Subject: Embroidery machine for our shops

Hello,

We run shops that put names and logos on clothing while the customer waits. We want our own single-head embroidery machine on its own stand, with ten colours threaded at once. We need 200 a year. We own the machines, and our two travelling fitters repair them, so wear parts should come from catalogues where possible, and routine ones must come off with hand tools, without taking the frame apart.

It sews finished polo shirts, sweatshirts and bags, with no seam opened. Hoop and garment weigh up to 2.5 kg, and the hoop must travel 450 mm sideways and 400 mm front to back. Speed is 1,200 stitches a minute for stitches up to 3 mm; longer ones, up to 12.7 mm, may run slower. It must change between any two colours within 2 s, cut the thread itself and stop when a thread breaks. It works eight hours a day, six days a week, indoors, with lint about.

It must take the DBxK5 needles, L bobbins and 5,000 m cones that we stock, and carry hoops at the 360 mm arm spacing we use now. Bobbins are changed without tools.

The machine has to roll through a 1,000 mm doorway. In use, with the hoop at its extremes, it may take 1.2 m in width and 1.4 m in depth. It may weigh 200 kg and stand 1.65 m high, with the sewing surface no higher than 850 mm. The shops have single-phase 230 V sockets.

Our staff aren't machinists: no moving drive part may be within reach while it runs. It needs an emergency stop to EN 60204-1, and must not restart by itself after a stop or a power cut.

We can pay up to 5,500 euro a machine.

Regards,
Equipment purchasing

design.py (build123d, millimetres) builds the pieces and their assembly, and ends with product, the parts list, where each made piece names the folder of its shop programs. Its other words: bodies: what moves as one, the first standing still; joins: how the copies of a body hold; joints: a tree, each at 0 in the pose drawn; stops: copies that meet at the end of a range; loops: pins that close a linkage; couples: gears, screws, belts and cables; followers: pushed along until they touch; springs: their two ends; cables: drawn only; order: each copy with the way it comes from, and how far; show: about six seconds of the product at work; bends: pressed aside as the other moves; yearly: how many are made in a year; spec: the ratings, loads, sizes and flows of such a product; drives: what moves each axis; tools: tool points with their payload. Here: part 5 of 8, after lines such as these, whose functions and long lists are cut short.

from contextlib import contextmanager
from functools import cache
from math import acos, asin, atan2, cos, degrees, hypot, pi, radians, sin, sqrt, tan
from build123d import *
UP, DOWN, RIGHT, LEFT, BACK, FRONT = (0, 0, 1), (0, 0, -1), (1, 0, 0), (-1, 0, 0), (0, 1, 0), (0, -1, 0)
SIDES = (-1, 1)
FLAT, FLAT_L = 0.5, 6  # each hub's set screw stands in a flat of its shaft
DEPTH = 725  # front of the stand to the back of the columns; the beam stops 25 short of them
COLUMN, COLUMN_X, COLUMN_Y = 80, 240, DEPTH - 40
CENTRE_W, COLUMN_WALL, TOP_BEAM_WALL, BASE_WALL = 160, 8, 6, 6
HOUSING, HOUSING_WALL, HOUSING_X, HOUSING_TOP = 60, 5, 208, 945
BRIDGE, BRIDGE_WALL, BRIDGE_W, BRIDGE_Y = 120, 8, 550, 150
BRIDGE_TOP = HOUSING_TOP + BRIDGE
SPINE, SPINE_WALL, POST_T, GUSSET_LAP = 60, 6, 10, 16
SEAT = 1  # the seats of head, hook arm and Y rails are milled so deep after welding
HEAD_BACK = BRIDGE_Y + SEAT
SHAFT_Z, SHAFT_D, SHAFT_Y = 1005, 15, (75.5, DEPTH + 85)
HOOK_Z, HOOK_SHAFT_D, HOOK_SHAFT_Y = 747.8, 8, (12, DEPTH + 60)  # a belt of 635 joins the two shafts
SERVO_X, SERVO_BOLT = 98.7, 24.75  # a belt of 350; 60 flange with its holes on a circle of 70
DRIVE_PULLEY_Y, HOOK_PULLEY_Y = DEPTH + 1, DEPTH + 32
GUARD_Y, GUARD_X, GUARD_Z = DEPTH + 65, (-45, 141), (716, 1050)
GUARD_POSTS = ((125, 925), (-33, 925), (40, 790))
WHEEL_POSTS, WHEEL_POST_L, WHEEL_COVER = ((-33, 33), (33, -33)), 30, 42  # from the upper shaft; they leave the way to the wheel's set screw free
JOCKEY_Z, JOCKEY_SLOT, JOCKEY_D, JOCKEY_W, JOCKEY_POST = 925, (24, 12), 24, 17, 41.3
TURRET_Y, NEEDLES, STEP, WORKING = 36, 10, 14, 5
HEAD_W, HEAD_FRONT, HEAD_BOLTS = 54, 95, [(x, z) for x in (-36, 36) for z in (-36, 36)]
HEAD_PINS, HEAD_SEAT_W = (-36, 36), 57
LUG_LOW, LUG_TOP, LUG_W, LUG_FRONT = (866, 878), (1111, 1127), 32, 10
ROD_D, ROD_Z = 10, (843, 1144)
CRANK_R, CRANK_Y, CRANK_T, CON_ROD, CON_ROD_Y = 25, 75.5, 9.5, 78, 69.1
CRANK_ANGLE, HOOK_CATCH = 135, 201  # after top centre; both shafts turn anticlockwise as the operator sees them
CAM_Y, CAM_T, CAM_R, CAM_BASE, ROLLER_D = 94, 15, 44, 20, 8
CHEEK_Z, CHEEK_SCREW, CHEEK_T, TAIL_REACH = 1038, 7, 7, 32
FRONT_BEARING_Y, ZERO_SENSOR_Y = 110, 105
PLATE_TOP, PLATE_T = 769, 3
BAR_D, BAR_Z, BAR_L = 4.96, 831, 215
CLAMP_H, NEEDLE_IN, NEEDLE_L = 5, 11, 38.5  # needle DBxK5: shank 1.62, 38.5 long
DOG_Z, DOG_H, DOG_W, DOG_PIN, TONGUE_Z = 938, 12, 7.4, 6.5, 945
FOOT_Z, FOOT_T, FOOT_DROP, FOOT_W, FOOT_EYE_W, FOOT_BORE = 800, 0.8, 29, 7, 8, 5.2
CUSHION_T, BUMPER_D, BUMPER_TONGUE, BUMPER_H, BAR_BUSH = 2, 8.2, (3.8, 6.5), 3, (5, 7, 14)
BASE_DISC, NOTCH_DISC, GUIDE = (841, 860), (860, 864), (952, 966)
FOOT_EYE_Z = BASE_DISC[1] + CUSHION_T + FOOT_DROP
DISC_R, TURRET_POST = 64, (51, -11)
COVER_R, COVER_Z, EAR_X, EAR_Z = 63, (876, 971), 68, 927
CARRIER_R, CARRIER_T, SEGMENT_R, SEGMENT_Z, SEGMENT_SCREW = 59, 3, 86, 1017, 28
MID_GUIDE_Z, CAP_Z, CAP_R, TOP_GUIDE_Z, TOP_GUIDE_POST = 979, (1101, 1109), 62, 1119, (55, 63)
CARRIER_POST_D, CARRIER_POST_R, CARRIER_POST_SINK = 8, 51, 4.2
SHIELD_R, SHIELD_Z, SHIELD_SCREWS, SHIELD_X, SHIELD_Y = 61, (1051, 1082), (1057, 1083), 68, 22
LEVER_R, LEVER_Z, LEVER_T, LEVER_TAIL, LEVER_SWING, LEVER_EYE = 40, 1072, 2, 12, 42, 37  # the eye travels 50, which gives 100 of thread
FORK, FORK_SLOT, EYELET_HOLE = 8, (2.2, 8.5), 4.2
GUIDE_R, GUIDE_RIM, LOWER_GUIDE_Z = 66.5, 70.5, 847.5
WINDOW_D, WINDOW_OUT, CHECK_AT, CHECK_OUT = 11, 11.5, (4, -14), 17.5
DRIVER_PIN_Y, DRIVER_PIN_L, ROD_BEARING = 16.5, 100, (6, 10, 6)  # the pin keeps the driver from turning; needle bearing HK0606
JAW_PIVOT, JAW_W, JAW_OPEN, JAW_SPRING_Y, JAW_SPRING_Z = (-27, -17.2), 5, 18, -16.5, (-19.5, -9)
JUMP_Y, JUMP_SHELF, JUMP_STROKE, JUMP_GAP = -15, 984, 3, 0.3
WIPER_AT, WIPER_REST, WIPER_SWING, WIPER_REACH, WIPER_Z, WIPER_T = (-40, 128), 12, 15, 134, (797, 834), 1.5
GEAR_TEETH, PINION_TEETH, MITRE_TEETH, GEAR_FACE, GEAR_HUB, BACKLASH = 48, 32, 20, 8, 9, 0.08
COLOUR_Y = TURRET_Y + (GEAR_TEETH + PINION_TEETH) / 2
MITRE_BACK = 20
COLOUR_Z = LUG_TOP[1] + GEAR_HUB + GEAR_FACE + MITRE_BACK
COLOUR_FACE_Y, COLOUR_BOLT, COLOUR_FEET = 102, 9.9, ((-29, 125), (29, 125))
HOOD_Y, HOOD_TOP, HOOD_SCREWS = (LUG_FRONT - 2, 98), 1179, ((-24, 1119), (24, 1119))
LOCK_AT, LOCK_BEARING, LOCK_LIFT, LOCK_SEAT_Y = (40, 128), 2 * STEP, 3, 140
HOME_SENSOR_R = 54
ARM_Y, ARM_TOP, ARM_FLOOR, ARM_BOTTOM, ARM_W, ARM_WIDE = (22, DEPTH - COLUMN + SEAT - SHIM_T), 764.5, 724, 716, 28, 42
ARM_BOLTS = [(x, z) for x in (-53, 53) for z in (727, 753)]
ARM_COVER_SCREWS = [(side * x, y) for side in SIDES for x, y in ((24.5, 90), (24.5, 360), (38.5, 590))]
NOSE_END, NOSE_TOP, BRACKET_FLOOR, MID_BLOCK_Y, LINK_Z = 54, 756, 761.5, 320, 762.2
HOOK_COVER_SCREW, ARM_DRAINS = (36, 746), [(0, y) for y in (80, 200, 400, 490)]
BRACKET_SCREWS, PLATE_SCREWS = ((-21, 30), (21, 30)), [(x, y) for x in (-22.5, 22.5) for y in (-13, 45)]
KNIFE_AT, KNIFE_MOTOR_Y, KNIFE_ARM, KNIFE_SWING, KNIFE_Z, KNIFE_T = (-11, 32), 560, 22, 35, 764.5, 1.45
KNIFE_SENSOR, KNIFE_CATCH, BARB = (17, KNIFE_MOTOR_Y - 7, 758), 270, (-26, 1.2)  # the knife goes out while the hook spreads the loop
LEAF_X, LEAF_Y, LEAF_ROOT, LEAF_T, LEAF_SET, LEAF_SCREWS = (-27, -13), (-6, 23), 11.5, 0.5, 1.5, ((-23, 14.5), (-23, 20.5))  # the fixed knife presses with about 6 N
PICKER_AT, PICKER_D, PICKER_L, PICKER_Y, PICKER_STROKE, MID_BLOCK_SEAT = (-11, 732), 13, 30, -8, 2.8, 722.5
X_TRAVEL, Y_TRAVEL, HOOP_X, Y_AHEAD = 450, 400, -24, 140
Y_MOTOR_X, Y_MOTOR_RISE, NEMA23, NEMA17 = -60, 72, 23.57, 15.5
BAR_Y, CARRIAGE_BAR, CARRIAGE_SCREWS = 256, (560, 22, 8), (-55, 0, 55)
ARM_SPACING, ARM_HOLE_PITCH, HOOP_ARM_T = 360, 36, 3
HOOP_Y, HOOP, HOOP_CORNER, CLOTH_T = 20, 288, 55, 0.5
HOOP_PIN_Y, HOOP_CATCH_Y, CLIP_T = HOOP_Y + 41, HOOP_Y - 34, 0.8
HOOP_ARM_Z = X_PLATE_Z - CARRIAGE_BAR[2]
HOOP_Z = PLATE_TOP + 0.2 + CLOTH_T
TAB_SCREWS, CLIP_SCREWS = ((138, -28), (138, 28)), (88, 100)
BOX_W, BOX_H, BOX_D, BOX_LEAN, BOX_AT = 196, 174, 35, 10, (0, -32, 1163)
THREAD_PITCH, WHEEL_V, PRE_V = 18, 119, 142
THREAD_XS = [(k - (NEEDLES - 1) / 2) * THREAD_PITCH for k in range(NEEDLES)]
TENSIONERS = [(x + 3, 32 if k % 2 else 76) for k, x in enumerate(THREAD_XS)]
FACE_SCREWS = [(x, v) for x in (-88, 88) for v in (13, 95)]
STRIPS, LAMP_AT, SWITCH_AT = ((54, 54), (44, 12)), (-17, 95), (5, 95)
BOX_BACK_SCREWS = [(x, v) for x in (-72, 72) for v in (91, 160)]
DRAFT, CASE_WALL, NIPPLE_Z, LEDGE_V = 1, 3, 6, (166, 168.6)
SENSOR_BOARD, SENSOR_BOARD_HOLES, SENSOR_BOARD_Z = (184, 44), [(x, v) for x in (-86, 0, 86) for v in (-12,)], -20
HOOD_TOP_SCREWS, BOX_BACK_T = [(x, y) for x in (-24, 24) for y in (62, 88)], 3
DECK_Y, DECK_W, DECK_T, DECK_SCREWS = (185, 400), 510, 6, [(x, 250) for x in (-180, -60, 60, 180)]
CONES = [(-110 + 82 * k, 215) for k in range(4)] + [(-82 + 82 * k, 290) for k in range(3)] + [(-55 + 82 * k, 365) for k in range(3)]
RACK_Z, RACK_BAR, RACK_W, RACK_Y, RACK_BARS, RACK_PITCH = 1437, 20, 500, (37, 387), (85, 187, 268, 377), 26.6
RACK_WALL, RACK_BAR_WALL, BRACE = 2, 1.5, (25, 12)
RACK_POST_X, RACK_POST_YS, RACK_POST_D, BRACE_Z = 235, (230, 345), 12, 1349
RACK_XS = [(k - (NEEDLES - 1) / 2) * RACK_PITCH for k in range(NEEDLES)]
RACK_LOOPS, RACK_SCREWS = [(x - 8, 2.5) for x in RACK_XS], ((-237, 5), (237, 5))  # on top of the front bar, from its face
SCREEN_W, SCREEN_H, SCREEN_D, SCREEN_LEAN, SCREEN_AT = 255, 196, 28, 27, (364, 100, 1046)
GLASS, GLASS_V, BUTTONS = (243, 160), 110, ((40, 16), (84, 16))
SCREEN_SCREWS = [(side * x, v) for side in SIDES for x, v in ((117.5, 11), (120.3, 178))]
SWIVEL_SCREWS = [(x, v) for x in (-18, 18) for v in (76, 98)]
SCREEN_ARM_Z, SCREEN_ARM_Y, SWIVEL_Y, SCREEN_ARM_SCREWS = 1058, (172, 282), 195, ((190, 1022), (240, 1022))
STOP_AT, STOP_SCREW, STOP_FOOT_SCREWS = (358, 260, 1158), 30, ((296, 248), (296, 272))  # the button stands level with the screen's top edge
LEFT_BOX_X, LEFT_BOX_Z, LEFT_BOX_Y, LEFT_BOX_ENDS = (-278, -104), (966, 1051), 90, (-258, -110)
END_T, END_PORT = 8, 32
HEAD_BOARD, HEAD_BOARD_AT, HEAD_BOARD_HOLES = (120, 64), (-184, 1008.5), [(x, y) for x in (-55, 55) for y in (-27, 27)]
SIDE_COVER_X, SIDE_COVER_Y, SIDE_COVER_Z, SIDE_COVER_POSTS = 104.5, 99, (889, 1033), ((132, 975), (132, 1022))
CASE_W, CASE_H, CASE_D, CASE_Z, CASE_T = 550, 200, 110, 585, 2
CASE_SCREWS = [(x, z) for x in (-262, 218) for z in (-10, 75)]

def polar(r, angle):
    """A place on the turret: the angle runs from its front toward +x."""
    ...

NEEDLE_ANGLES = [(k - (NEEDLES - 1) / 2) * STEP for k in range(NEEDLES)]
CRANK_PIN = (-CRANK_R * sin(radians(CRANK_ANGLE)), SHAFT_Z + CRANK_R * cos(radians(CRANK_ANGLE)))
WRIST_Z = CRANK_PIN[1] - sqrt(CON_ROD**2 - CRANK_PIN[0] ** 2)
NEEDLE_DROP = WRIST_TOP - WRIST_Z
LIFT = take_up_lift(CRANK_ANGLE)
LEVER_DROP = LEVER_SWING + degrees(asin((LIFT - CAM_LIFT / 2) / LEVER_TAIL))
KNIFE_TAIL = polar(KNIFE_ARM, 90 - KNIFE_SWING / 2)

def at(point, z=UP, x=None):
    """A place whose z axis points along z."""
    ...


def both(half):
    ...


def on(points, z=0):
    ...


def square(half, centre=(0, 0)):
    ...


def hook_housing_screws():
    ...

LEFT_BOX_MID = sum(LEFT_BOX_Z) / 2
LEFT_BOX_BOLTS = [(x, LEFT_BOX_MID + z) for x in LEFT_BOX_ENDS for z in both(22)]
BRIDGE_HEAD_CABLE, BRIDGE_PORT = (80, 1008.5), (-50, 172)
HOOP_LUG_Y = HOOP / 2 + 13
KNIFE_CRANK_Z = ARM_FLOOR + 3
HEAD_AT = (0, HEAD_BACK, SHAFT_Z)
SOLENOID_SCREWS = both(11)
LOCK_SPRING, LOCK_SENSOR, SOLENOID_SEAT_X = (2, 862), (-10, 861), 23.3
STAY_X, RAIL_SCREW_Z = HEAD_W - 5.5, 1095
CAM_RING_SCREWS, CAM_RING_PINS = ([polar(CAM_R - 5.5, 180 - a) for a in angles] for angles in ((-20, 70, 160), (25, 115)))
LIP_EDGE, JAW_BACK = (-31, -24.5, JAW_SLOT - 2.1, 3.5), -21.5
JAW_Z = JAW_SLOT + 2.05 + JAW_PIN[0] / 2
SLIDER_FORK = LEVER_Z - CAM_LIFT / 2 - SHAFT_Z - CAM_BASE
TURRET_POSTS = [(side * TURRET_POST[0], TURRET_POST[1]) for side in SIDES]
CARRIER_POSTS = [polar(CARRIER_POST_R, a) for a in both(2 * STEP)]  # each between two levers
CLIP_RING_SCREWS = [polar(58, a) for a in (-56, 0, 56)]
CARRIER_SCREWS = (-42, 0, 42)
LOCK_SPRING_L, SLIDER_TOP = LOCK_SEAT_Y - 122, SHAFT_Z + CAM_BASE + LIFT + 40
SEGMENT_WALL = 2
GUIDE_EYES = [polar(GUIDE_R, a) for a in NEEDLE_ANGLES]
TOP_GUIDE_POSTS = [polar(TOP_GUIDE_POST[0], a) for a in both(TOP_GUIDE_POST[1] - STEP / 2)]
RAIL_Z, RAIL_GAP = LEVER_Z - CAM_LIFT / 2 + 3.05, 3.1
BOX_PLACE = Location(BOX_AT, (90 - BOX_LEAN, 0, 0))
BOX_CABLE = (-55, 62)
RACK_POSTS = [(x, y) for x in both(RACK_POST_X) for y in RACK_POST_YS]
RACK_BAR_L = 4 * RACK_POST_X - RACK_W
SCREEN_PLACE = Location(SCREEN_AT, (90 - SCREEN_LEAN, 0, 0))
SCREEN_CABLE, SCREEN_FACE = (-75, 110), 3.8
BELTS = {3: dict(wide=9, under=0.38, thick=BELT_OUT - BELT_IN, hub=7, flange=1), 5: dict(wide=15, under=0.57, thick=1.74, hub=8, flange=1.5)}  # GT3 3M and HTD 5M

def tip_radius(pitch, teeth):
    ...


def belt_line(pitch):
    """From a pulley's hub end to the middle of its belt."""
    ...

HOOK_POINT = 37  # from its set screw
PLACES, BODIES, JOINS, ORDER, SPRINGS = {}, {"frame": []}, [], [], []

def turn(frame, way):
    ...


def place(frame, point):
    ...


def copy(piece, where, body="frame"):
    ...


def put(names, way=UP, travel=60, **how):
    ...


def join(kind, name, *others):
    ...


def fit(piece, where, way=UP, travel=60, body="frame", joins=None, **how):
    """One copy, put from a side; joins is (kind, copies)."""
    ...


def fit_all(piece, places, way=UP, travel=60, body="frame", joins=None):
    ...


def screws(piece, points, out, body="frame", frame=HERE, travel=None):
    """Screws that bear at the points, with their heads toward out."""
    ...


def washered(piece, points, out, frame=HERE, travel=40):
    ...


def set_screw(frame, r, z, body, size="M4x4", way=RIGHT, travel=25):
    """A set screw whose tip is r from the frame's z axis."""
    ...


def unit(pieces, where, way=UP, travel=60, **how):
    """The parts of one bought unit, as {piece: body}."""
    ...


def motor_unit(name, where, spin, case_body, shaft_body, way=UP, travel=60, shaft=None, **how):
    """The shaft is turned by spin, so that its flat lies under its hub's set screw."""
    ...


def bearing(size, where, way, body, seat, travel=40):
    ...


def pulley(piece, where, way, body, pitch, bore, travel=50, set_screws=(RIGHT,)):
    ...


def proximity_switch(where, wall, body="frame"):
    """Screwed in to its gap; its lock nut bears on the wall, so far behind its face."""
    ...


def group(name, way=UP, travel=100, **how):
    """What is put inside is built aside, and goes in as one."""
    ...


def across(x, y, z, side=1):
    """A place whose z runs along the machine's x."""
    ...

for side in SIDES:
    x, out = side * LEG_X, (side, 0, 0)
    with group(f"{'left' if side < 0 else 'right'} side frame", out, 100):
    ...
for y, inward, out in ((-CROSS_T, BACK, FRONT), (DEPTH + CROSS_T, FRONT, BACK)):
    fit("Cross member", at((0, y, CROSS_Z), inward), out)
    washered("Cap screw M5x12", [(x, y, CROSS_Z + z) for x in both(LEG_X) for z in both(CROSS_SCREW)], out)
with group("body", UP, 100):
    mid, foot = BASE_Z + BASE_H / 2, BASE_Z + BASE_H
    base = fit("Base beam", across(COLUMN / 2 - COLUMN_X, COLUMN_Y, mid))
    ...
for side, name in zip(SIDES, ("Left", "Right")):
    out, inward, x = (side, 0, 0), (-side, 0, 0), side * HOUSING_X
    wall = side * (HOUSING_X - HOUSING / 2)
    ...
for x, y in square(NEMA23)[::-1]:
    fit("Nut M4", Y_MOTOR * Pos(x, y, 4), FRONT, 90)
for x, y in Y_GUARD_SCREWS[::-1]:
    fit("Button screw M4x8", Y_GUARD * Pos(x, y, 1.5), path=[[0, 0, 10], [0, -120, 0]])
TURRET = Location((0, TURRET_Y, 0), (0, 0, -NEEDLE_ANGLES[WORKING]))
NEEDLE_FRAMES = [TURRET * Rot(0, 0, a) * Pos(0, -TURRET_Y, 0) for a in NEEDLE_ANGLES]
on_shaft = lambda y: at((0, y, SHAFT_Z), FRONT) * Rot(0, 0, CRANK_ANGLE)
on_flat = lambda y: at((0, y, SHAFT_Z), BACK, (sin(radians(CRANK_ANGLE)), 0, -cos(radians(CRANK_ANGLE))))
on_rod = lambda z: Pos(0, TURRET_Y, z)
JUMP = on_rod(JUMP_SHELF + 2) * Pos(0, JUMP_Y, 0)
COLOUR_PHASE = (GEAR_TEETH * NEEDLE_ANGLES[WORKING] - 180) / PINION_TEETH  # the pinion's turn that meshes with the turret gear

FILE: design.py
with group("head", FRONT, 700):
    head = fit("Head arm", HEAD_AT)
    with group("colour shaft with bearing", UP, 40):  # a sleeve presses it into the lug by the outer ring
        shaft = fit("Colour shaft", Location((0, COLOUR_Y, LUG_TOP[0]), (0, 0, COLOUR_PHASE)), body="colour shaft")
        join("press", shaft, bearing(688, Pos(0, COLOUR_Y, LUG_TOP[0]), DOWN, "colour shaft", head))
    join("press", shaft, bearing(688, Pos(0, COLOUR_Y, LUG_TOP[1] - 5), UP, "colour shaft", head))  # pressed on both rings, with the anvil under the shaft's end
    ring = bearing(6002, at((0, FRONT_BEARING_Y, SHAFT_Z), BACK), FRONT, "upper shaft", head, 120)
    with group("upper shaft with bearing", BACK, 100):  # pressed on the shaft's end and both rings, with the anvil on the front bearing and its boss
        shaft = fit("Upper shaft", on_flat(SHAFT_Y[0]), body="upper shaft", joins=("press", ring))
        join("press", shaft, bearing(6002, at((0, HEAD_BACK, SHAFT_Z), FRONT), FRONT, "upper shaft", head, 100))
    collar = at((0, HEAD_BACK, SHAFT_Z), BACK)
    fit("Shaft collar", collar, BACK, 660, "upper shaft")
    set_screw(collar, SHAFT_D / 2, 5.5, "upper shaft")
    fit_all("Dowel 6x16", [at((x, HEAD_BACK + 6, SHAFT_Z), FRONT) for x in HEAD_PINS], BACK, 20, joins=("press", head))
    with group("take-up cam", FRONT, 110):
        cam = fit("Take-up cam", on_shaft(CAM_Y), body="upper shaft")
        held = fit("Cam ring", on_shaft(CAM_Y), FRONT, 30, "upper shaft")
        fit_all("Dowel 3x10", [on_shaft(CAM_Y) * Pos(x, y, -10.5) for x, y in CAM_RING_PINS], FRONT, 20, "upper shaft", ("press", cam, held))
        screws("Countersunk screw M3x12", on(CAM_RING_SCREWS), UP, "upper shaft", on_shaft(CAM_Y))
    set_screw(on_shaft(CAM_Y), SHAFT_D / 2 - FLAT, 4, "upper shaft", "M4x5", BACK, 60)
    fit("Take-up rail", on_rod(RAIL_Z), FRONT, 120)
    screws("Button screw M3x8", [(x, HEAD_FRONT - 2, RAIL_SCREW_Z) for x in both(STAY_X + 1)], FRONT)
    with group("take-up slider", path=[[0, -7.5, 0], [0, 0, -8], [0, -110, 0]]):
        slider = on_rod(SHAFT_Z + CAM_BASE + LIFT)
        held = fit("Take-up slider", slider, body="slider")
        fit("Rod bush", slider * Pos(0, 0, 4), DOWN, 20, "slider", ("press", held))
        fit("Rod bush", slider * Pos(0, 0, 30), UP, 40, "slider", ("press", held))
        fit("Dowel 3x16", slider * at((0, 16 - TAIL_REACH, SLIDER_FORK - 4.6), FRONT), FRONT, 20, "slider", ("press", held))
        fit("Cam roller", at((0, CAM_Y - 1, SHAFT_Z + CAM_BASE + LIFT), BACK), BACK, 20, "slider")
    for side in SIDES:
        fit("Slider cheek", at((side * (STAY_X + 1), HEAD_FRONT, CHEEK_Z), FRONT, (side, 0, 0)), FRONT)
    screws("Button screw M3x12", [(x, HEAD_FRONT - CHEEK_T, CHEEK_Z + CHEEK_SCREW) for x in both(STAY_X + 1)], FRONT)
    fit("Crank", on_shaft(CRANK_Y + CRANK_T), body="upper shaft", path=[[0, -11, 0], [0, 0, -30], [-100, 0, 0]])
    set_screw(on_shaft(CRANK_Y + CRANK_T), SHAFT_D / 2 - FLAT, CRANK_T / 2, "upper shaft", "M5x16", FRONT, 60)
    with group("needle driver", FRONT, 110):
        driver = on_rod(WRIST_Z)
        held = fit("Driver", driver, body="driver")
        fit("Rod bush", driver * Pos(0, 0, -22), DOWN, 20, "driver", ("press", held))
        fit("Rod bush", driver * Pos(0, 0, 6), UP, 20, "driver", ("press", held))
        fit("Pin bush", driver * Pos(0, DRIVER_PIN_Y, -5), UP, 30, "driver", ("press", held))
        spring = fit("Jaw spring", driver * Pos(0, JAW_SPRING_Y, JAW_SPRING_Z[0]), UP, 20, "driver")
        SPRINGS.append({"copy": spring, **{end: [body, place(driver, (0, JAW_SPRING_Y, z))] for end, body, z in zip(("from", "to"), ("driver", "jaw"), JAW_SPRING_Z)}})
        with group("jaw", LEFT, 20):
            lever = fit("Jaw lever", driver, body="jaw")
            fit("Driver jaw", driver * at((0, JAW_BACK, JAW_Z), FRONT, LEFT), FRONT, 20, "jaw", ("press", lever))
        fit("Jaw screw", driver * across(JAW_W / 2 + 0.1, *JAW_PIVOT, -1), LEFT, 20, "driver")
        with group("connecting rod", BACK, 20):
            link = at((CRANK_PIN[0], CON_ROD_Y + 6, CRANK_PIN[1]), FRONT) * Rot(0, 0, -degrees(asin(CRANK_PIN[0] / CON_ROD)))
            held = fit("Connecting rod", link, body="connecting rod")
            fit_all("Needle bearing", [link, link * Pos(0, -CON_ROD, 0)], FRONT, 20, "connecting rod", ("press", held))
        fit("Wrist pin", at((0, CON_ROD_Y - 0.1, WRIST_Z), BACK), BACK, 30, "driver")
    fit("Crank pin", at((CRANK_PIN[0], CRANK_Y, CRANK_PIN[1]), FRONT), FRONT, 90, "upper shaft")
    fit("Driver pin", (0, TURRET_Y + DRIVER_PIN_Y, LUG_LOW[0]), DOWN, 110, joins=("press", head))
    guard = Pos(0, HEAD_FRONT - CHEEK_T, CHEEK_Z - CHEEK_SCREW)
    with group("crank guard", path=[[0, -5, 0], [0, 0, -8], [0, -120, 0]]):
        held = fit("Crank guard", guard)
        fit("Jump bracket", on_rod(JUMP_SHELF), FRONT, joins=("weld", held))
        unit({"Jump solenoid": "frame", "Jump plunger": "jump"}, JUMP)
        fit("Solenoid nut", JUMP * Pos(0, 0, -5), DOWN, 50)
    screws("Button screw M3x12", [(x, -1, 0) for x in both(STAY_X + 1)], FRONT, frame=guard)
    for side in SIDES:
        fit("Shield stay", at((side * (STAY_X + 1), HEAD_FRONT, sum(SHIELD_SCREWS) / 2), (0, 0, side), (side, 0, 0)), (side, 0, 0))
        screws("Button screw M3x8", [(side * (STAY_X + 1), HEAD_FRONT - 3, z) for z in SHIELD_SCREWS], FRONT)
    ring = bearing(6900, on_rod(LUG_LOW[0]), DOWN, "turret", head)
    spring = fit("Slider spring", on_rod(SLIDER_TOP), body="slider", path=[[0, 0, 9], [25, 0, 0], [0, -120, 0]])
    SPRINGS.append({"copy": spring, "from": ["slider", (0, TURRET_Y, SLIDER_TOP)], "to": ["turret", (0, TURRET_Y, CAP_Z[0])]})
    with group("needle turret", FRONT, 150):
        held = fit("Turret base", TURRET * Pos(0, 0, BASE_DISC[0]), body="turret")
        fit_all("Bar bush", [frame * Pos(0, 0, BASE_DISC[0]) for frame in NEEDLE_FRAMES], DOWN, 20, "turret", ("press", held))
        fit_all("Oil felt", [frame * Pos(0, 0, BASE_DISC[0] + BAR_BUSH[2]) for frame in NEEDLE_FRAMES], UP, 20, "turret")
        fit("Cushion", TURRET * Pos(0, 0, BASE_DISC[1]), UP, 20, "turret", ("glue", held))
        for k, frame in enumerate(NEEDLE_FRAMES):
            down = min(NEEDLE_DROP, FOOT_DROP) * (k == WORKING)
            with group(f"presser foot {k + 1}", turn(frame, FRONT), 30):
                foot = fit("Presser foot", frame * Pos(0, 0, FOOT_Z - down), body=f"foot {k + 1}")
                fit("Foot bumper", frame * Pos(0, 0, BAR_Z + CLAMP_H - down), turn(frame, FRONT), 15, f"foot {k + 1}", ("glue", foot))
        fit("Notched disc", TURRET * Pos(0, 0, NOTCH_DISC[0]), body="turret")
        fit("Clip ring", TURRET * Pos(0, 0, NOTCH_DISC[0]), turn(TURRET, FRONT), 70, "turret")
        screws("Button screw M3x10", on(CLIP_RING_SCREWS, NOTCH_DISC[1]), UP, "turret", TURRET)
        guide = fit("Lower guide", TURRET * Pos(0, 0, LOWER_GUIDE_Z), turn(TURRET, FRONT), 70, "turret")
        screws("Button screw M3x5", on(CLIP_RING_SCREWS, LOWER_GUIDE_Z), DOWN, "turret", TURRET)
        fit_all("Eyelet", [TURRET * at((x, y, LOWER_GUIDE_Z), DOWN) for x, y in GUIDE_EYES], DOWN, 15, "turret", ("glue", guide))
        for side, (x, y) in zip(SIDES, TURRET_POSTS):
            fit("Turret post", TURRET * Location((x, y, NOTCH_DISC[1]), (0, 0, 90 - 90 * side)), body="turret")
        screws("Cap screw M4x30", on(TURRET_POSTS, BASE_DISC[0]), DOWN, "turret", TURRET)
        fit("Rod spacer", on_rod(BASE_DISC[1]), body="turret")
        with group("bar guide", UP, 40):
            guide = fit("Bar guide", TURRET * Pos(0, 0, GUIDE[0]), body="turret")
            fit_all("Bar bush", [frame * Pos(0, 0, GUIDE[0]) for frame in NEEDLE_FRAMES], UP, 20, "turret", ("press", guide))
            fit("Cushion", TURRET * Pos(0, 0, GUIDE[0] - CUSHION_T), DOWN, 20, "turret", ("glue", guide))
        fit_all("Guide spacer", [TURRET * Pos(x, y, GUIDE[1]) for x, y in TURRET_POSTS], body="turret")
        guide = fit("Middle guide", TURRET * Pos(0, 0, MID_GUIDE_Z), body="turret")
        fit_all("Eyelet", [TURRET * Pos(x, y, MID_GUIDE_Z + 1.5) for x, y in GUIDE_EYES], UP, 15, "turret", ("glue", guide))
        screws("Button screw M4x35", on(TURRET_POSTS, MID_GUIDE_Z + 1.5), UP, "turret", TURRET)
        for k, frame in enumerate(NEEDLE_FRAMES):
            working, bar, out = k == WORKING, f"bar {k + 1}", turn(frame, FRONT)
            drop = NEEDLE_DROP * working
            eye, low = FOOT_EYE_Z + FOOT_T - FOOT_DROP * working, frame * Pos(0, 0, -drop)
            spring = fit("Working foot spring" if working else "Foot spring", frame * Pos(0, 0, eye), body=f"foot {k + 1}", path=[[0, 0, 5], [50 * v for v in out]])
            dog = fit("Bar dog", low * Pos(0, 0, DOG_Z), out, 50, bar)
            fit("Dowel 2x70", low * Pos(0, -DOG_PIN, DOG_Z + DOG_H - 5), UP, 130, bar, ("press", dog))
            SPRINGS.append({"copy": spring, "from": [f"foot {k + 1}", place(frame, (0, 0, eye))], "to": [bar, place(low, (0, 0, DOG_Z))]})
            fit("Needle bar", low * Pos(0, 0, BAR_Z), UP, 260, bar)
            screws("Set screw M3x4", [(0, -BAR_D / 2 - 4, DOG_Z + 3)], FRONT, bar, low, 40)
            spring = fit("Working return spring" if working else "Return spring", frame * Pos(0, 0, GUIDE[1]), UP, 100, "turret")
            SPRINGS.append({"copy": spring, "from": ["turret", place(frame, (0, 0, GUIDE[1]))], "to": [bar, place(low, (0, 0, BAR_Z + BAR_L))]})
            fit("Washer M3", low * Pos(0, 0, BAR_Z + BAR_L), body=bar)
            screws("Button screw M3x6", [(0, 0, BAR_Z + BAR_L + 0.5)], UP, bar, low)
            fit("Needle clamp", low * Pos(0, 0, BAR_Z), body=bar, path=[[0, 0, -CLAMP_H - 0.5], [40 * v for v in out]])
            fit("Needle", low * Pos(0, 0, BAR_Z + NEEDLE_IN), DOWN, 70, bar)
            screws("Cap screw M2.5x6", [(0, -6.81, BAR_Z + CLAMP_H / 2)], FRONT, bar, low)
        for a in NEEDLE_ANGLES:
            clip = TURRET * Rot(0, 0, a) * at((0, 1 - DISC_R, NOTCH_DISC[0] - 6), FRONT)
            fit("Thread clip", clip, turn(clip, UP), 20, "turret")
            screws("Button screw M2.5x5", [(0, 0, 0.8)], UP, "turret", clip)
        fit_all("Carrier post", [TURRET * Pos(x, y, GUIDE[1]) for x, y in CARRIER_POSTS], UP, 20, "turret")
        screws("Cap screw M4x20", on(CARRIER_POSTS, GUIDE[0]), DOWN, "turret", TURRET)
        fit("Guard carrier", TURRET * Pos(0, 0, GUIDE[0]), UP, 120, "turret")
        for a in CARRIER_SCREWS:
            screws("Button screw M3x8", [(0, -CARRIER_R, sum(GUIDE) / 2)], FRONT, "turret", TURRET * Rot(0, 0, a))
        for k, a in enumerate(NEEDLE_ANGLES):
            segment = TURRET * Rot(0, 0, a) * at((0, -CARRIER_R, SEGMENT_Z), FRONT)
            with group(f"guard segment {k + 1}", turn(segment, UP), 40):
                fit("Guard segment", segment, body="turret")
                fit("Check spring", segment * Pos(*CHECK_AT, CHECK_OUT), turn(segment, DOWN), 30, "turret")
                screws("Tapping screw 2.9x6.5", [(*CHECK_AT, CHECK_OUT - 0.5)], DOWN, "turret", segment, 30)
            screws("Button screw M3x5", [(0, y, SEGMENT_WALL) for y in both(SEGMENT_SCREW)], UP, "turret", segment, 40)
        fit("Lower cover", TURRET * Pos(0, 0, COVER_Z[0]), turn(TURRET, FRONT), 90, "turret")
        screws("Button screw M4x8", [(x, TURRET_POST[1] - 5, EAR_Z) for x in both(EAR_X)], FRONT, "turret", TURRET)
        with group("lever turret", UP, 70):
            fit("Lever carrier", TURRET * Pos(0, 0, CAP_Z[0]), body="turret")
            for k, frame in enumerate(NEEDLE_FRAMES):
                pivot = frame * Pos(0, TURRET_Y - LEVER_R, LEVER_Z)
                lever = pivot * at((0, 0, 0), LEFT, FRONT) * Rot(0, 0, LEVER_SWING - LEVER_DROP * (k == WORKING))
                with group(f"take-up lever {k + 1}", DOWN, 50):
                    held = fit("Take-up lever", lever, body=f"lever {k + 1}")
                    fit("Eyelet", lever * Pos(LEVER_EYE, 0, LEVER_T / 2), turn(lever, UP), 10, f"lever {k + 1}", ("glue", held))
                    fork = fit("Lever fork", pivot, body="turret")
                    fit("Dowel 2x8", pivot * at((-FORK / 2, 0, 0), RIGHT), turn(pivot, RIGHT), 15, "turret", ("press", fork))
                screws("Cap screw M3x10", [(0, TURRET_Y - LEVER_R, CAP_Z[1] - 3.5)], UP, "turret", frame)
        screws("Cap screw M4x10", on(CARRIER_POSTS, CAP_Z[1] - CARRIER_POST_SINK), UP, "turret", TURRET)
    with group("central rod with bearing", UP, 320):  # pressed on the rod's end and both rings; the spacer and the turret base back the lower bearing
        shaft = fit("Central rod", TURRET * Pos(0, 0, ROD_Z[0]), body="turret", joins=("press", ring))
        join("press", shaft, bearing(6900, on_rod(LUG_TOP[1] - 6), UP, "turret", head))
    set_screw(TURRET, ROD_D / 2 - FLAT, BASE_DISC[0] + 9, "turret", "M5x8", BACK)
    set_screw(TURRET, ROD_D / 2 - FLAT, sum(CAP_Z) / 2, "turret", "M4x8", RIGHT, 60)
    for side, name in zip(SIDES, ("Left", "Right")):
        fit(f"{name} shield", on_rod(SHIELD_Z[0]), FRONT, 90)
        screws("Button screw M3x4", [(side * SHIELD_X, SHIELD_Y - 1, z) for z in SHIELD_SCREWS], FRONT)
    # Colour change
    gear, pinion = TURRET * Pos(0, 0, LUG_TOP[1]), Location((0, COLOUR_Y, LUG_TOP[1]), (0, 0, COLOUR_PHASE))
    fit("Turret gear", gear, body="turret")
    set_screw(gear, ROD_D / 2 - FLAT, 5, "turret", "M4x5", travel=40)
    fit("Colour pinion", pinion, body="colour shaft")
    set_screw(pinion, 4 - FLAT, 5, "colour shaft", "M4x5", travel=40)
    mitre = Location((0, COLOUR_Y, COLOUR_Z - MITRE_BACK), (0, 0, COLOUR_PHASE))
    fit("Mitre gear", mitre, body="colour shaft")
    set_screw(mitre, 4 - FLAT, 4, "colour shaft")
    with group("colour motor", BACK, 80):
        motor = at((0, COLOUR_FACE_Y, COLOUR_Z), FRONT)
        fit("Colour motor bracket", (0, COLOUR_FACE_Y, COLOUR_Z))
        motor_unit("Colour motor", motor, 180 / MITRE_TEETH - COLOUR_PHASE, "frame", "colour motor", BACK)
        screws("Cap screw M3x8", on(square(COLOUR_BOLT), 3), UP, frame=motor)
        mitre = at((0, COLOUR_Y + MITRE_BACK, COLOUR_Z), FRONT) * Rot(0, 0, 180 / MITRE_TEETH - COLOUR_PHASE)
        fit("Mitre gear", mitre, FRONT, 30, "colour motor")
        set_screw(mitre, 4 - FLAT, 4, "colour motor")
    screws("Cap screw M4x10", on(COLOUR_FEET, LUG_TOP[1] + 3), UP, travel=70)
    screws("Standoff M4x50", on(HOOD_TOP_SCREWS, LUG_TOP[1]), UP, travel=70)
    fit("Gear hood", (0, HOOD_Y[0], HOOD_TOP), UP, 80)
    screws("Button screw M4x8", [(x, HOOD_Y[0], z) for x, z in HOOD_SCREWS], FRONT)
    fit_all("Spacer 3x10", [TURRET * Pos(x, y, CAP_Z[1]) for x, y in TOP_GUIDE_POSTS], body="turret")
    guide = fit("Top guide", TURRET * Pos(0, 0, TOP_GUIDE_Z), FRONT, 90, "turret")
    screws("Button screw M3x20", on(TOP_GUIDE_POSTS, TOP_GUIDE_Z + 4), UP, "turret", TURRET)
    fit_all("Eyelet", [TURRET * Pos(*polar(64.5, a), TOP_GUIDE_Z + 4) for a in NEEDLE_ANGLES], UP, 15, "turret", ("glue", guide))
    # Turret lock
    put([copy("Lock solenoid", (*LOCK_AT, LUG_LOW[1])), copy("Lock solenoid shaft", (*LOCK_AT, NOTCH_DISC[0]), "lock")], path=[[0, 0, 20], [60, 0, 0]])
    screws("Cap screw M3x12", [(LOCK_AT[0] + x, LOCK_AT[1], LUG_LOW[0] + 4) for x in SOLENOID_SCREWS], DOWN)
    lever = fit("Lock lever", (*LOCK_AT, NOTCH_DISC[0]), DOWN, 40, "lock")
    fit("Dowel 2x10", across(LOCK_AT[0] - 2.5, LOCK_AT[1], NOTCH_DISC[0] + 2), RIGHT, 30, "lock", ("press", lever, "Lock solenoid shaft-1"))
    seat = (LOCK_SPRING[0], LOCK_SEAT_Y, LOCK_SPRING[1])
    fit("Lock spring", at(seat, FRONT), DOWN, 30)
    SPRINGS.append({"copy": "Lock spring-1", "from": ["frame", seat], "to": ["lock", (seat[0], seat[1] - LOCK_SPRING_L, seat[2])]})
    fit("Dowel 4x22", at((seat[0], BRIDGE_Y, seat[2]), FRONT), BACK, 30, joins=("press", head))  # guides the spring and stops the lever
    # Wiper
    put([copy("Wiper solenoid", (*WIPER_AT, LUG_LOW[1])), copy("Wiper solenoid shaft", (*WIPER_AT, NOTCH_DISC[0]), "wiper")], path=[[0, 0, 20], [-60, 0, 0]])
    screws("Cap screw M3x12", [(WIPER_AT[0] + x, WIPER_AT[1], LUG_LOW[0] + 4) for x in SOLENOID_SCREWS], DOWN)
    with group("wiper", DOWN, 40):
        hub = fit("Wiper hub", Location((*WIPER_AT, WIPER_Z[1] + WIPER_T), (0, 0, 90)), body="wiper")
        fit("Wiper", Location((*WIPER_AT, WIPER_Z[1]), (0, 0, WIPER_REST)), DOWN, body="wiper", joins=("weld", hub))
    fit("Dowel 2x10", across(WIPER_AT[0] - 5, WIPER_AT[1], NOTCH_DISC[0] + 2), LEFT, 30, "wiper", ("press", hub, "Wiper solenoid shaft-1"))
    # Switches
    proximity_switch(at((LOCK_SENSOR[0], HEAD_BACK - 26, LOCK_SENSOR[1]), BACK), 26)  # sees the lever unless its tooth is home
    proximity_switch(Pos(0, TURRET_Y + HOME_SENSOR_R, NOTCH_DISC[1] + 0.8), 14.6)
    proximity_switch(across(CAM_R + 0.8, ZERO_SENSOR_Y, SHAFT_Z), HEAD_W - 1 - CAM_R - 0.8)
    screws("Standoff M4x50", [(HEAD_W - 1, y, z) for y, z in SIDE_COVER_POSTS], RIGHT, travel=20)
for x, z in HEAD_BOLTS:
    fit("Cap screw M8x20", at((x, BRIDGE_Y + BRIDGE_WALL, SHAFT_Z + z), BACK), path=[[0, 140, 0], [x, 0, 0], [0, 0, 200]])

# Hoop and its arms
HOOP_ARMS = [Pos(HOOP_X + x, BAR_Y, HOOP_ARM_Z) for x in both(ARM_SPACING / 2)]
with group("hoop with arms", path=[[0, 0, -60], [0, -450, 0]]):
    for side, name, arm in zip(SIDES, ("Left", "Right"), HOOP_ARMS):
        held = fit(f"{name} hoop arm", arm, body="carriage")
        fit("Dowel 4x6", arm * Pos(-side * 2, HOOP_PIN_Y - BAR_Y, -HOOP_ARM_T), body="carriage", joins=("press", held))
        fit("Catch pin", arm * Pos(-side * 2, HOOP_CATCH_Y - BAR_Y, -HOOP_ARM_T), body="carriage", joins=("press", held))
        fit("Hoop clip", arm * Pos(-side * 2, HOOP_Y - BAR_Y, 0), body="carriage")
        screws("Button screw M3x4", [(-side * 2, HOOP_Y + y - BAR_Y, CLIP_T) for y in CLIP_SCREWS], UP, "carriage", arm)
    with group("hoop", path=[[0, 0, 2.2], [0, -330, 0]]):
        hoop = Pos(HOOP_X, HOOP_Y, HOOP_Z)
        outer = fit("Outer hoop", hoop, body="carriage")
        cloth = fit("Cloth", hoop, body="carriage")
        inner = fit("Inner hoop", hoop, body="carriage")
        join("clamp", outer, cloth)
        join("clamp", cloth, inner)
        fit("Thumb screw", hoop * across(14, HOOP_LUG_Y, 5), RIGHT, 50, "carriage")
        fit("Nut M4", hoop * across(-10.8, HOOP_LUG_Y, 5, -1) * Rot(0, 0, 30), LEFT, 20, "carriage")
        for k, side in enumerate(SIDES):
            fit("Hoop tab", at((HOOP_X, HOOP_Y, HOOP_ARM_Z + 1.5 * (side < 0)), (0, 0, side), (side, 0, 0)), body="carriage", joins=("snap", f"Hoop clip-{k + 1}"))
            screws("Tapping screw 2.9x9.5", [(HOOP_X + side * x, HOOP_Y + y, HOOP_ARM_Z + 1.5) for x, y in TAB_SCREWS], UP, "carriage")
for side, arm in zip(SIDES, HOOP_ARMS):
    screws("Cap screw M4x16", [(x, 0, CARRIAGE_BAR[2]) for x in (0, -side * ARM_HOLE_PITCH)], UP, "carriage", arm)
    screws("Nut M4", [(x, 0, -HOOP_ARM_T) for x in (0, -side * ARM_HOLE_PITCH)], DOWN, "carriage", arm, 20)

# Hook arm with its trimmer
KNIFE_MOTOR = Pos(KNIFE_AT[0], KNIFE_MOTOR_Y, ARM_BOTTOM)
KNIFE_PINS = [(KNIFE_AT[0] + KNIFE_TAIL[0], y + KNIFE_TAIL[1]) for y in (KNIFE_AT[1], KNIFE_MOTOR_Y)]
BASKET, PICKER = at((0, ARM_Y[0] - 0.5, HOOK_Z), FRONT), at((PICKER_AT[0], ARM_Y[0], PICKER_AT[1]), FRONT)
HOOK = BASKET * Rot(0, 0, 90 - HOOK_POINT - 2 * (HOOK_CATCH - CRANK_ANGLE))
fit("Arm shim", at((0, DEPTH - COLUMN + SEAT, HOOK_Z), FRONT), FRONT, 40)
with group("hook arm", path=[[0, 0, -40], [0, -700, 0]]):
    arm = fit("Hook arm", (0, 0, HOOK_Z))
    fit("Hook shaft bush", at((0, ARM_Y[0] - 0.45, HOOK_Z), BACK), FRONT, joins=("press", arm))  # its end takes the hook's thrust
    fit("Hook shaft bush", at((0, ARM_Y[1], HOOK_Z), FRONT), BACK, joins=("press", arm))
    with group("middle bearing"):
        held = fit("Mid bearing block", (0, MID_BLOCK_Y, HOOK_Z))
        fit("Hook shaft bush", at((0, MID_BLOCK_Y - 6, HOOK_Z), BACK), FRONT, joins=("press", held))
    screws("Cap screw M4x16", [(x, MID_BLOCK_Y, ARM_BOTTOM - 2) for x in both(10)], DOWN)
    motor_unit("Trimmer motor", KNIFE_MOTOR * Rot(0, 0, 90), 180 - KNIFE_SWING / 2, "frame", "knife crank", DOWN)
    screws("Cap screw M3x12", on(square(NEMA17), ARM_FLOOR - ARM_BOTTOM), UP, frame=KNIFE_MOTOR, travel=60)
    crank = Location((KNIFE_AT[0], KNIFE_MOTOR_Y, KNIFE_CRANK_Z), (0, 0, -KNIFE_SWING / 2))
    held = fit("Knife crank", crank, body="knife crank")
    set_screw(crank, 2.5 - FLAT, 7, "knife crank", "M3x4", FRONT, 12)
    fit("Dowel 3x8", (*KNIFE_PINS[1], LINK_Z - 5.9), body="knife crank", joins=("press", held))
    proximity_switch(across(*KNIFE_SENSOR), ARM_WIDE + 0.25 - KNIFE_SENSOR[0])
    unit({"Picker solenoid": "frame", "Picker plunger": "picker"}, PICKER, FRONT, 70)
    set_screw(PICKER, PICKER_D / 2 - 0.02, -PICKER_L / 2, "frame", "M4x8", FRONT)
    put([copy("Rotary hook", HOOK, "hook shaft"), copy("Hook basket", BASKET, "basket")], FRONT, 60)
    tip = PICKER * Pos(0, 0, ARM_Y[0] - PICKER_Y)
    fit("Picker finger", tip * Rot(0, 0, degrees(atan2(HOOK_Z - PICKER_AT[1], -PICKER_AT[0]))), FRONT, 20, "picker")
    screws("Button screw M2.5x5", [(0, 0, 1.5)], UP, "picker", tip)
    with group("plate bracket", UP, 40):
        bracket = fit("Plate bracket", (0, 0, NOSE_TOP))
        fit("Dowel 4x8", (*KNIFE_AT, PLATE_TOP - PLATE_T - 8.1), joins=("press", bracket))
        fit("Fixed knife", (0, 0, KNIFE_Z - LEAF_T))
        screws("Button screw M2.5x5", on(LEAF_SCREWS, KNIFE_Z), UP)
    screws("Countersunk screw M4x12", on(BRACKET_SCREWS, BRACKET_FLOOR), UP)
    fit("Hook finger", (0, 0, HOOK_Z), FRONT, 30)
    screws("Button screw M3x6", on(PLATE_SCREWS[::2], NOSE_TOP - 2), DOWN)
    with group("knife link", UP, 30):
        link = fit("Knife link", (*KNIFE_PINS[0], LINK_Z), body="knife link")
        fit("Dowel 3x4", (*KNIFE_PINS[0], LINK_Z - 0.4), body="knife link", joins=("press", link))
    fit("Moving knife", (*KNIFE_AT, KNIFE_Z), UP, 20, "knife")
    fit("Needle plate", (0, 0, PLATE_TOP - PLATE_T), UP, 20)
    screws("Countersunk screw M3x8", on(PLATE_SCREWS, PLATE_TOP), UP)
    fit("Arm cover", (0, 0, ARM_TOP), UP, 20)
    screws("Button screw M3x6", on(ARM_COVER_SCREWS, ARM_TOP + 1.5), UP)
washered("Cap screw M8x25", [(x, DEPTH - COLUMN + COLUMN_WALL, z) for x, z in ARM_BOLTS], BACK, travel=110)
with group("hook bearing", BACK, 40):
    seat = fit("Hook bearing housing", at((0, DEPTH, HOOK_Z), BACK))
    ring = bearing(608, at((0, HOOK_PULLEY_Y - 8, HOOK_Z), BACK), BACK, "hook shaft", seat)
washered("Cap screw M5x16", on(hook_housing_screws(), 6), UP, frame=at((0, DEPTH, HOOK_Z), BACK), travel=50)

fit("Hook shaft", at((0, HOOK_SHAFT_Y[0], HOOK_Z), BACK), BACK, 780, "hook shaft", ("press", ring))
set_screw(HOOK, HOOK_SHAFT_D / 2, 4.5, "hook shaft")
fit("Hook cover", (0, 0, HOOK_Z), FRONT, 80)
for side in SIDES:
    screws("Knurled screw M3x6", [(side * ARM_W, *HOOK_COVER_SCREW)], (side, 0, 0))

# Main drive
ring = bearing(6002, at((0, DEPTH, SHAFT_Z), FRONT), BACK, "upper shaft", rear_post, 110)
join("press", ring, "Upper shaft-1")
SERVO = at((SERVO_X, DEPTH - POST_T, SHAFT_Z), BACK)
motor_unit("Servo motor", SERVO * Rot(0, 0, 90), 180, "frame", "servo", shaft="Servo shaft", path=[[0, -40, 0], [0, 0, 100]])
screws("Cap screw M5x20", on(square(SERVO_BOLT), -5), DOWN, frame=SERVO, travel=130)
screws("Flange nut M5", on(square(SERVO_BOLT), POST_T), UP, frame=SERVO, travel=20)
pulley("Pulley 5M 20 bore 14", at((SERVO_X, DRIVE_PULLEY_Y, SHAFT_Z), BACK, UP), BACK, "servo", 5, 14, set_screws=(RIGHT, BACK))
pulley("Pulley 5M 40 bore 15", on_flat(DRIVE_PULLEY_Y), BACK, "upper shaft", 5, 15, 100, (RIGHT, BACK))
fit("Servo belt", at((0, DRIVE_PULLEY_Y + belt_line(5), SHAFT_Z), BACK), in_place="wound")
pulley("Pulley 5M 32 bore 15", on_flat(HOOK_PULLEY_Y), BACK, "upper shaft", 5, 15, 70)
pulley("Pulley 5M 16 bore 8", at((0, HOOK_PULLEY_Y, HOOK_Z), BACK), BACK, "hook shaft", 5, 8)
fit("Hook belt", at((0, HOOK_PULLEY_Y + belt_line(5), HOOK_Z), BACK, UP), in_place="wound")
BELT_LEAN = asin((tip_radius(5, 32) - tip_radius(5, 16)) / (SHAFT_Z - HOOK_Z))
JOCKEY_X = (tip_radius(5, 16) + BELTS[5]["thick"] + JOCKEY_D / 2 + (JOCKEY_Z - HOOK_Z) * sin(BELT_LEAN)) / cos(BELT_LEAN)
with group("jockey", RIGHT, 30):  # it slides in along its slot to tension the hook belt
    jockey = at((JOCKEY_X, DEPTH, JOCKEY_Z), BACK)
    fit("Jockey post", jockey)
    fit("Jockey roller", jockey * Pos(0, 0, JOCKEY_POST + 0.1), BACK, body="jockey")
    fit("Jockey screw", jockey * Pos(0, 0, JOCKEY_POST), BACK)
fit("Cap screw M6x20", at((JOCKEY_X, DEPTH - POST_T, JOCKEY_Z), FRONT), path=[[0, -160, 0], [30, 0, 0], [0, 0, 200]])
screws("Standoff M4x65", [(x, DEPTH, z) for x, z in GUARD_POSTS], BACK, travel=20)
BELT_GUARD = at((0, GUARD_Y + 1.5, SHAFT_Z), FRONT)
with group("belt guard", BACK, 90):
    held = fit("Belt guard", BELT_GUARD, BACK)
    join("weld", held, *screws("Weld nut M4", on(WHEEL_POSTS, 1.5), UP, frame=BELT_GUARD, travel=20))
screws("Button screw M4x8", [(x, GUARD_Y + 1.5, z) for x, z in GUARD_POSTS], BACK)
wheel = on_flat(GUARD_Y + 3.5)
fit("Hand wheel", wheel, BACK, 40, "upper shaft")
set_screw(wheel, SHAFT_D / 2 - FLAT, 4.5, "upper shaft", "M4x5", travel=40)
screws("Standoff M4x30", on(WHEEL_POSTS), DOWN, frame=BELT_GUARD, travel=20)
WHEEL_COVER_AT = at((0, GUARD_Y + 3 + WHEEL_POST_L, SHAFT_Z), FRONT)
fit("Wheel cover", WHEEL_COVER_AT, BACK, 60)
screws("Button screw M4x8", on(WHEEL_POSTS), DOWN, frame=WHEEL_COVER_AT)

# Tension box
with group("tension box", UP, 60):
    inside = lambda points, z: [BOX_PLACE * Pos(x, v, z) for x, v in points]
    out, back, top = turn(BOX_PLACE, UP), turn(BOX_PLACE, DOWN), turn(BOX_PLACE, BACK)
    case = fit("Tension case", BOX_PLACE)
    fit("Tension face", BOX_PLACE, out)
    screws("Tapping screw 2.9x13", on(FACE_SCREWS, 3), UP, frame=BOX_PLACE)
    for name, (x, v) in zip(("Upper", "Lower"), STRIPS):
        fit(f"{name} thread strip", BOX_PLACE * Pos(0, v, 3), out)
        screws("Brass screw M3x4", [(u, v, 4) for u in both(x)], UP, frame=BOX_PLACE)
    for where in inside(TENSIONERS, 3):
        unit({"Main tension discs": "frame", "Main tension knob": "frame"}, where, out)
    for where in inside([(x, PRE_V) for x in THREAD_XS], 0):
        unit({"Small tension discs": "frame", "Small tension knob": "frame"}, where * Rot(0, 0, 90), out)
    fit_all("Nut M4", inside([(x, PRE_V) for x in THREAD_XS], -6.2), back)
    fit_all("Sensor wheel", inside([(x, WHEEL_V) for x in THREAD_XS], 0), out)
    screws("Thin nut M6", [(x, WHEEL_V, -CASE_WALL) for x in THREAD_XS], DOWN, frame=BOX_PLACE, travel=50)
    fit_all("Tube nipple", [BOX_PLACE * at((x, LEDGE_V[1] - 0.03, NIPPLE_Z), BACK) for x in THREAD_XS], top, joins=("press", case))
    fit("Thread lamp", inside([LAMP_AT], 3)[0], out)
    fit("Head switch", inside([SWITCH_AT], 3)[0], out)
    screws("Nut M4", on(TENSIONERS), DOWN, frame=BOX_PLACE, travel=50)
    screws("Thin nut M6", on([LAMP_AT, SWITCH_AT]), DOWN, frame=BOX_PLACE, travel=50)
    fit("Thread break board", BOX_PLACE * Pos(0, WHEEL_V, SENSOR_BOARD_Z - 1.6), back)
    screws("Tapping screw 2.9x9.5", [(x, WHEEL_V + v, SENSOR_BOARD_Z - 1.6) for x, v in SENSOR_BOARD_HOLES], DOWN, frame=BOX_PLACE)
    fit("Tension back", BOX_PLACE, back)
    screws("Tapping screw 4.2x13", on(BOX_BACK_SCREWS, -BOX_D - BOX_BACK_T), DOWN, frame=BOX_PLACE)
    fit("Bush 10", inside([BOX_CABLE], -BOX_D)[0], in_place="opened")
screws("Button screw M4x12", on(HOOD_TOP_SCREWS, HOOD_TOP + BOX_BACK_T), UP)

# Thread stand
DECK_TOP = BRIDGE_TOP + DECK_T
with group("thread stand", UP, 60):
    deck = fit("Cone deck", (0, 0, BRIDGE_TOP))
    fit_all("Cone pin", on(CONES, DECK_TOP))
    screws("Countersunk screw M4x12", on(CONES, BRIDGE_TOP), DOWN)
    fit_all("Rack post", on(RACK_POSTS, DECK_TOP))
    screws("Countersunk screw M6x16", on(RACK_POSTS, BRIDGE_TOP), DOWN)
screws("Cap screw M6x12", on(DECK_SCREWS, DECK_TOP), UP)
for side in SIDES:
    brace = Pos(side * RACK_POST_X, sum(RACK_POST_YS) / 2, BRACE_Z)
    fit("Rack brace", brace, UP, 110)
    for y, way in zip(RACK_POST_YS, (FRONT, BACK)):
        set_screw(Pos(side * RACK_POST_X, y, BRACE_Z), RACK_POST_D / 2, 6, "frame", "M5x8", way)
THREADS = ("Red", "White", "Black", "Green", "Brown", "Orange", "Pink", "Blue", "White", "Yellow")
for colour, (x, y) in zip(THREADS, CONES):
    core, _ = unit({"Cone core": "frame", f"{colour} thread": "frame"}, Pos(x, y, DECK_TOP), UP, 130)
    join("rests", core, deck)
with group("rack", UP, 40):
    mid = RACK_Z + RACK_BAR / 2
    front = fit("Rack front", across(-RACK_W / 2, RACK_Y[0] + RACK_BAR / 2, mid))
    sides = [fit("Rack side", at((x, RACK_Y[0] + RACK_BAR, mid), BACK), joins=("weld", front)) for x in both(RACK_POST_X)]
    bars = [fit("Rack bar", across(-RACK_BAR_L / 2, y, mid), joins=("weld", *sides)) for y in RACK_BARS]
    for bar, y in zip(bars, RACK_BARS):
        fit_all("Long eyelet", [(x, y, RACK_Z + RACK_BAR) for x in RACK_XS], UP, 30, joins=("glue", bar))
    fit_all("Thread loop", [(x, RACK_Y[0] + y, RACK_Z + RACK_BAR) for x, y in RACK_LOOPS], UP, 20, joins=("glue", front))
    screws("Button screw M4x6", [(x, RACK_Y[0] + y, RACK_Z + RACK_BAR) for x, y in RACK_SCREWS], UP)
    for x in RACK_XS:
        unit({"Small tension discs": "frame", "Small tension knob": "frame"}, at((x, RACK_Y[0], mid), FRONT) * Rot(0, 0, -45), FRONT)
    fit_all("Tube nipple", [at((x - 6, RACK_Y[0] + RACK_BAR / 2, RACK_Z), DOWN) for x in RACK_XS], DOWN, joins=("press", front))
screws("Button screw M6x12", on(RACK_POSTS, RACK_Z + RACK_WALL), UP, travel=40)

# Screen and emergency stop
fit("Screen arm", (BRIDGE_W / 2, 0, SCREEN_ARM_Z), RIGHT)
screws("Cap screw M6x12", [(BRIDGE_W / 2 + 5, y, z) for y, z in SCREEN_ARM_SCREWS], RIGHT)
with group("stop station"):
    fit("Stop bracket", STOP_AT)
    put([copy(piece, Pos(*STOP_AT) * Pos(x, 0, 0)) for piece, x in (("Stop station", 0), ("Stop button", -20), ("Reset button", 24))])
    screws("Button screw M4x16", [(x, 0, -4) for x in both(STOP_SCREW)], DOWN, frame=Pos(*STOP_AT))
screws("Button screw M4x10", on(STOP_FOOT_SCREWS, SCREEN_ARM_Z - 5), DOWN)
with group("screen", FRONT, 150):
    out, back = turn(SCREEN_PLACE, UP), turn(SCREEN_PLACE, DOWN)
    case = fit("Screen case", SCREEN_PLACE)
    panel, display = unit({"Touch panel": "frame", "Display": "frame"}, SCREEN_PLACE * Pos(0, GLASS_V, 0), out)
    join("glue", panel, case, display)
    fit_all("Push button", [SCREEN_PLACE * Pos(x, v, 0) for x, v in BUTTONS], out)
    fit_all("Button nut", [SCREEN_PLACE * at((x, v, -SCREEN_FACE), DOWN) for x, v in BUTTONS], back)
    with group("screen back", back):
        held = fit("Screen back", SCREEN_PLACE * Pos(0, 0, -SCREEN_D - 2))
        join("weld", held, *screws("Weld nut M4", on(SWIVEL_SCREWS, -SCREEN_D), UP, frame=SCREEN_PLACE, travel=20))
    screws("Tapping screw 4.2x13", on(SCREEN_SCREWS, -SCREEN_D - 2), DOWN, frame=SCREEN_PLACE)
    fit("Grommet 10", SCREEN_PLACE * Pos(*SCREEN_CABLE, -SCREEN_D), in_place="opened")
    with group("screen swivel", back):
        held = fit("Screen swivel", SCREEN_PLACE)
        fit("Weld nut M8", (SCREEN_AT[0], SWIVEL_Y, SCREEN_ARM_Z + 4), BACK, 40, joins=("weld", held))
    screws("Button screw M4x10", on(SWIVEL_SCREWS, -SCREEN_D - 6), DOWN, frame=SCREEN_PLACE)
fit("Clamping lever", at((SCREEN_AT[0], SWIVEL_Y, SCREEN_ARM_Z - 5), DOWN) * Rot(0, 0, 60), DOWN, 30)

# Head board, covers and control box
board = at((HEAD_BOARD_AT[0], BRIDGE_Y, HEAD_BOARD_AT[1]), FRONT)
screws("Standoff M3x8", on(HEAD_BOARD_HOLES), UP, frame=board)
fit("Head board", board * Pos(0, 0, 8), FRONT)
screws("Button screw M3x6", on(HEAD_BOARD_HOLES, 9.6), UP, frame=board)
for x in both(BRIDGE_HEAD_CABLE[0]):
    for y, out in ((BRIDGE_Y, FRONT), (BRIDGE_Y + BRIDGE, BACK)):
        fit("Bush 20", at((x, y, BRIDGE_HEAD_CABLE[1]), out), in_place="opened")
for z, out in ((HOUSING_TOP, DOWN), (BRIDGE_TOP, UP)):
    fit("Bush 14", at((*BRIDGE_PORT, z), out), in_place="opened")
fit_all("Left box end", [across(x, BRIDGE_Y, LEFT_BOX_MID) for x in LEFT_BOX_ENDS], FRONT, 80)
screws("Cap screw M4x30", [(x, BRIDGE_Y - 24, z) for x, z in LEFT_BOX_BOLTS], FRONT, travel=70)
fit("Bush 20", across(LEFT_BOX_ENDS[1] + END_T / 2, BRIDGE_Y - END_PORT, LEFT_BOX_MID), in_place="opened")
fit("Left box", (LEFT_BOX_X[0], BRIDGE_Y, LEFT_BOX_MID), FRONT, 80)
for z, out in zip(LEFT_BOX_Z, (DOWN, UP)):
    screws("Button screw M3x6", [(x, BRIDGE_Y - 20, z) for x in LEFT_BOX_ENDS], out, travel=12)
fit("Side cover", (SIDE_COVER_X, SIDE_COVER_Y, SIDE_COVER_Z[0]), RIGHT)
screws("Button screw M4x8", [(SIDE_COVER_X, y, z) for y, z in SIDE_COVER_POSTS], RIGHT)
CASE = at((0, DEPTH + 5, CASE_Z), BACK)
fit_all("Spacer 6x5", [at((x, DEPTH, CASE_Z + z), BACK) for x, z in CASE_SCREWS], BACK)
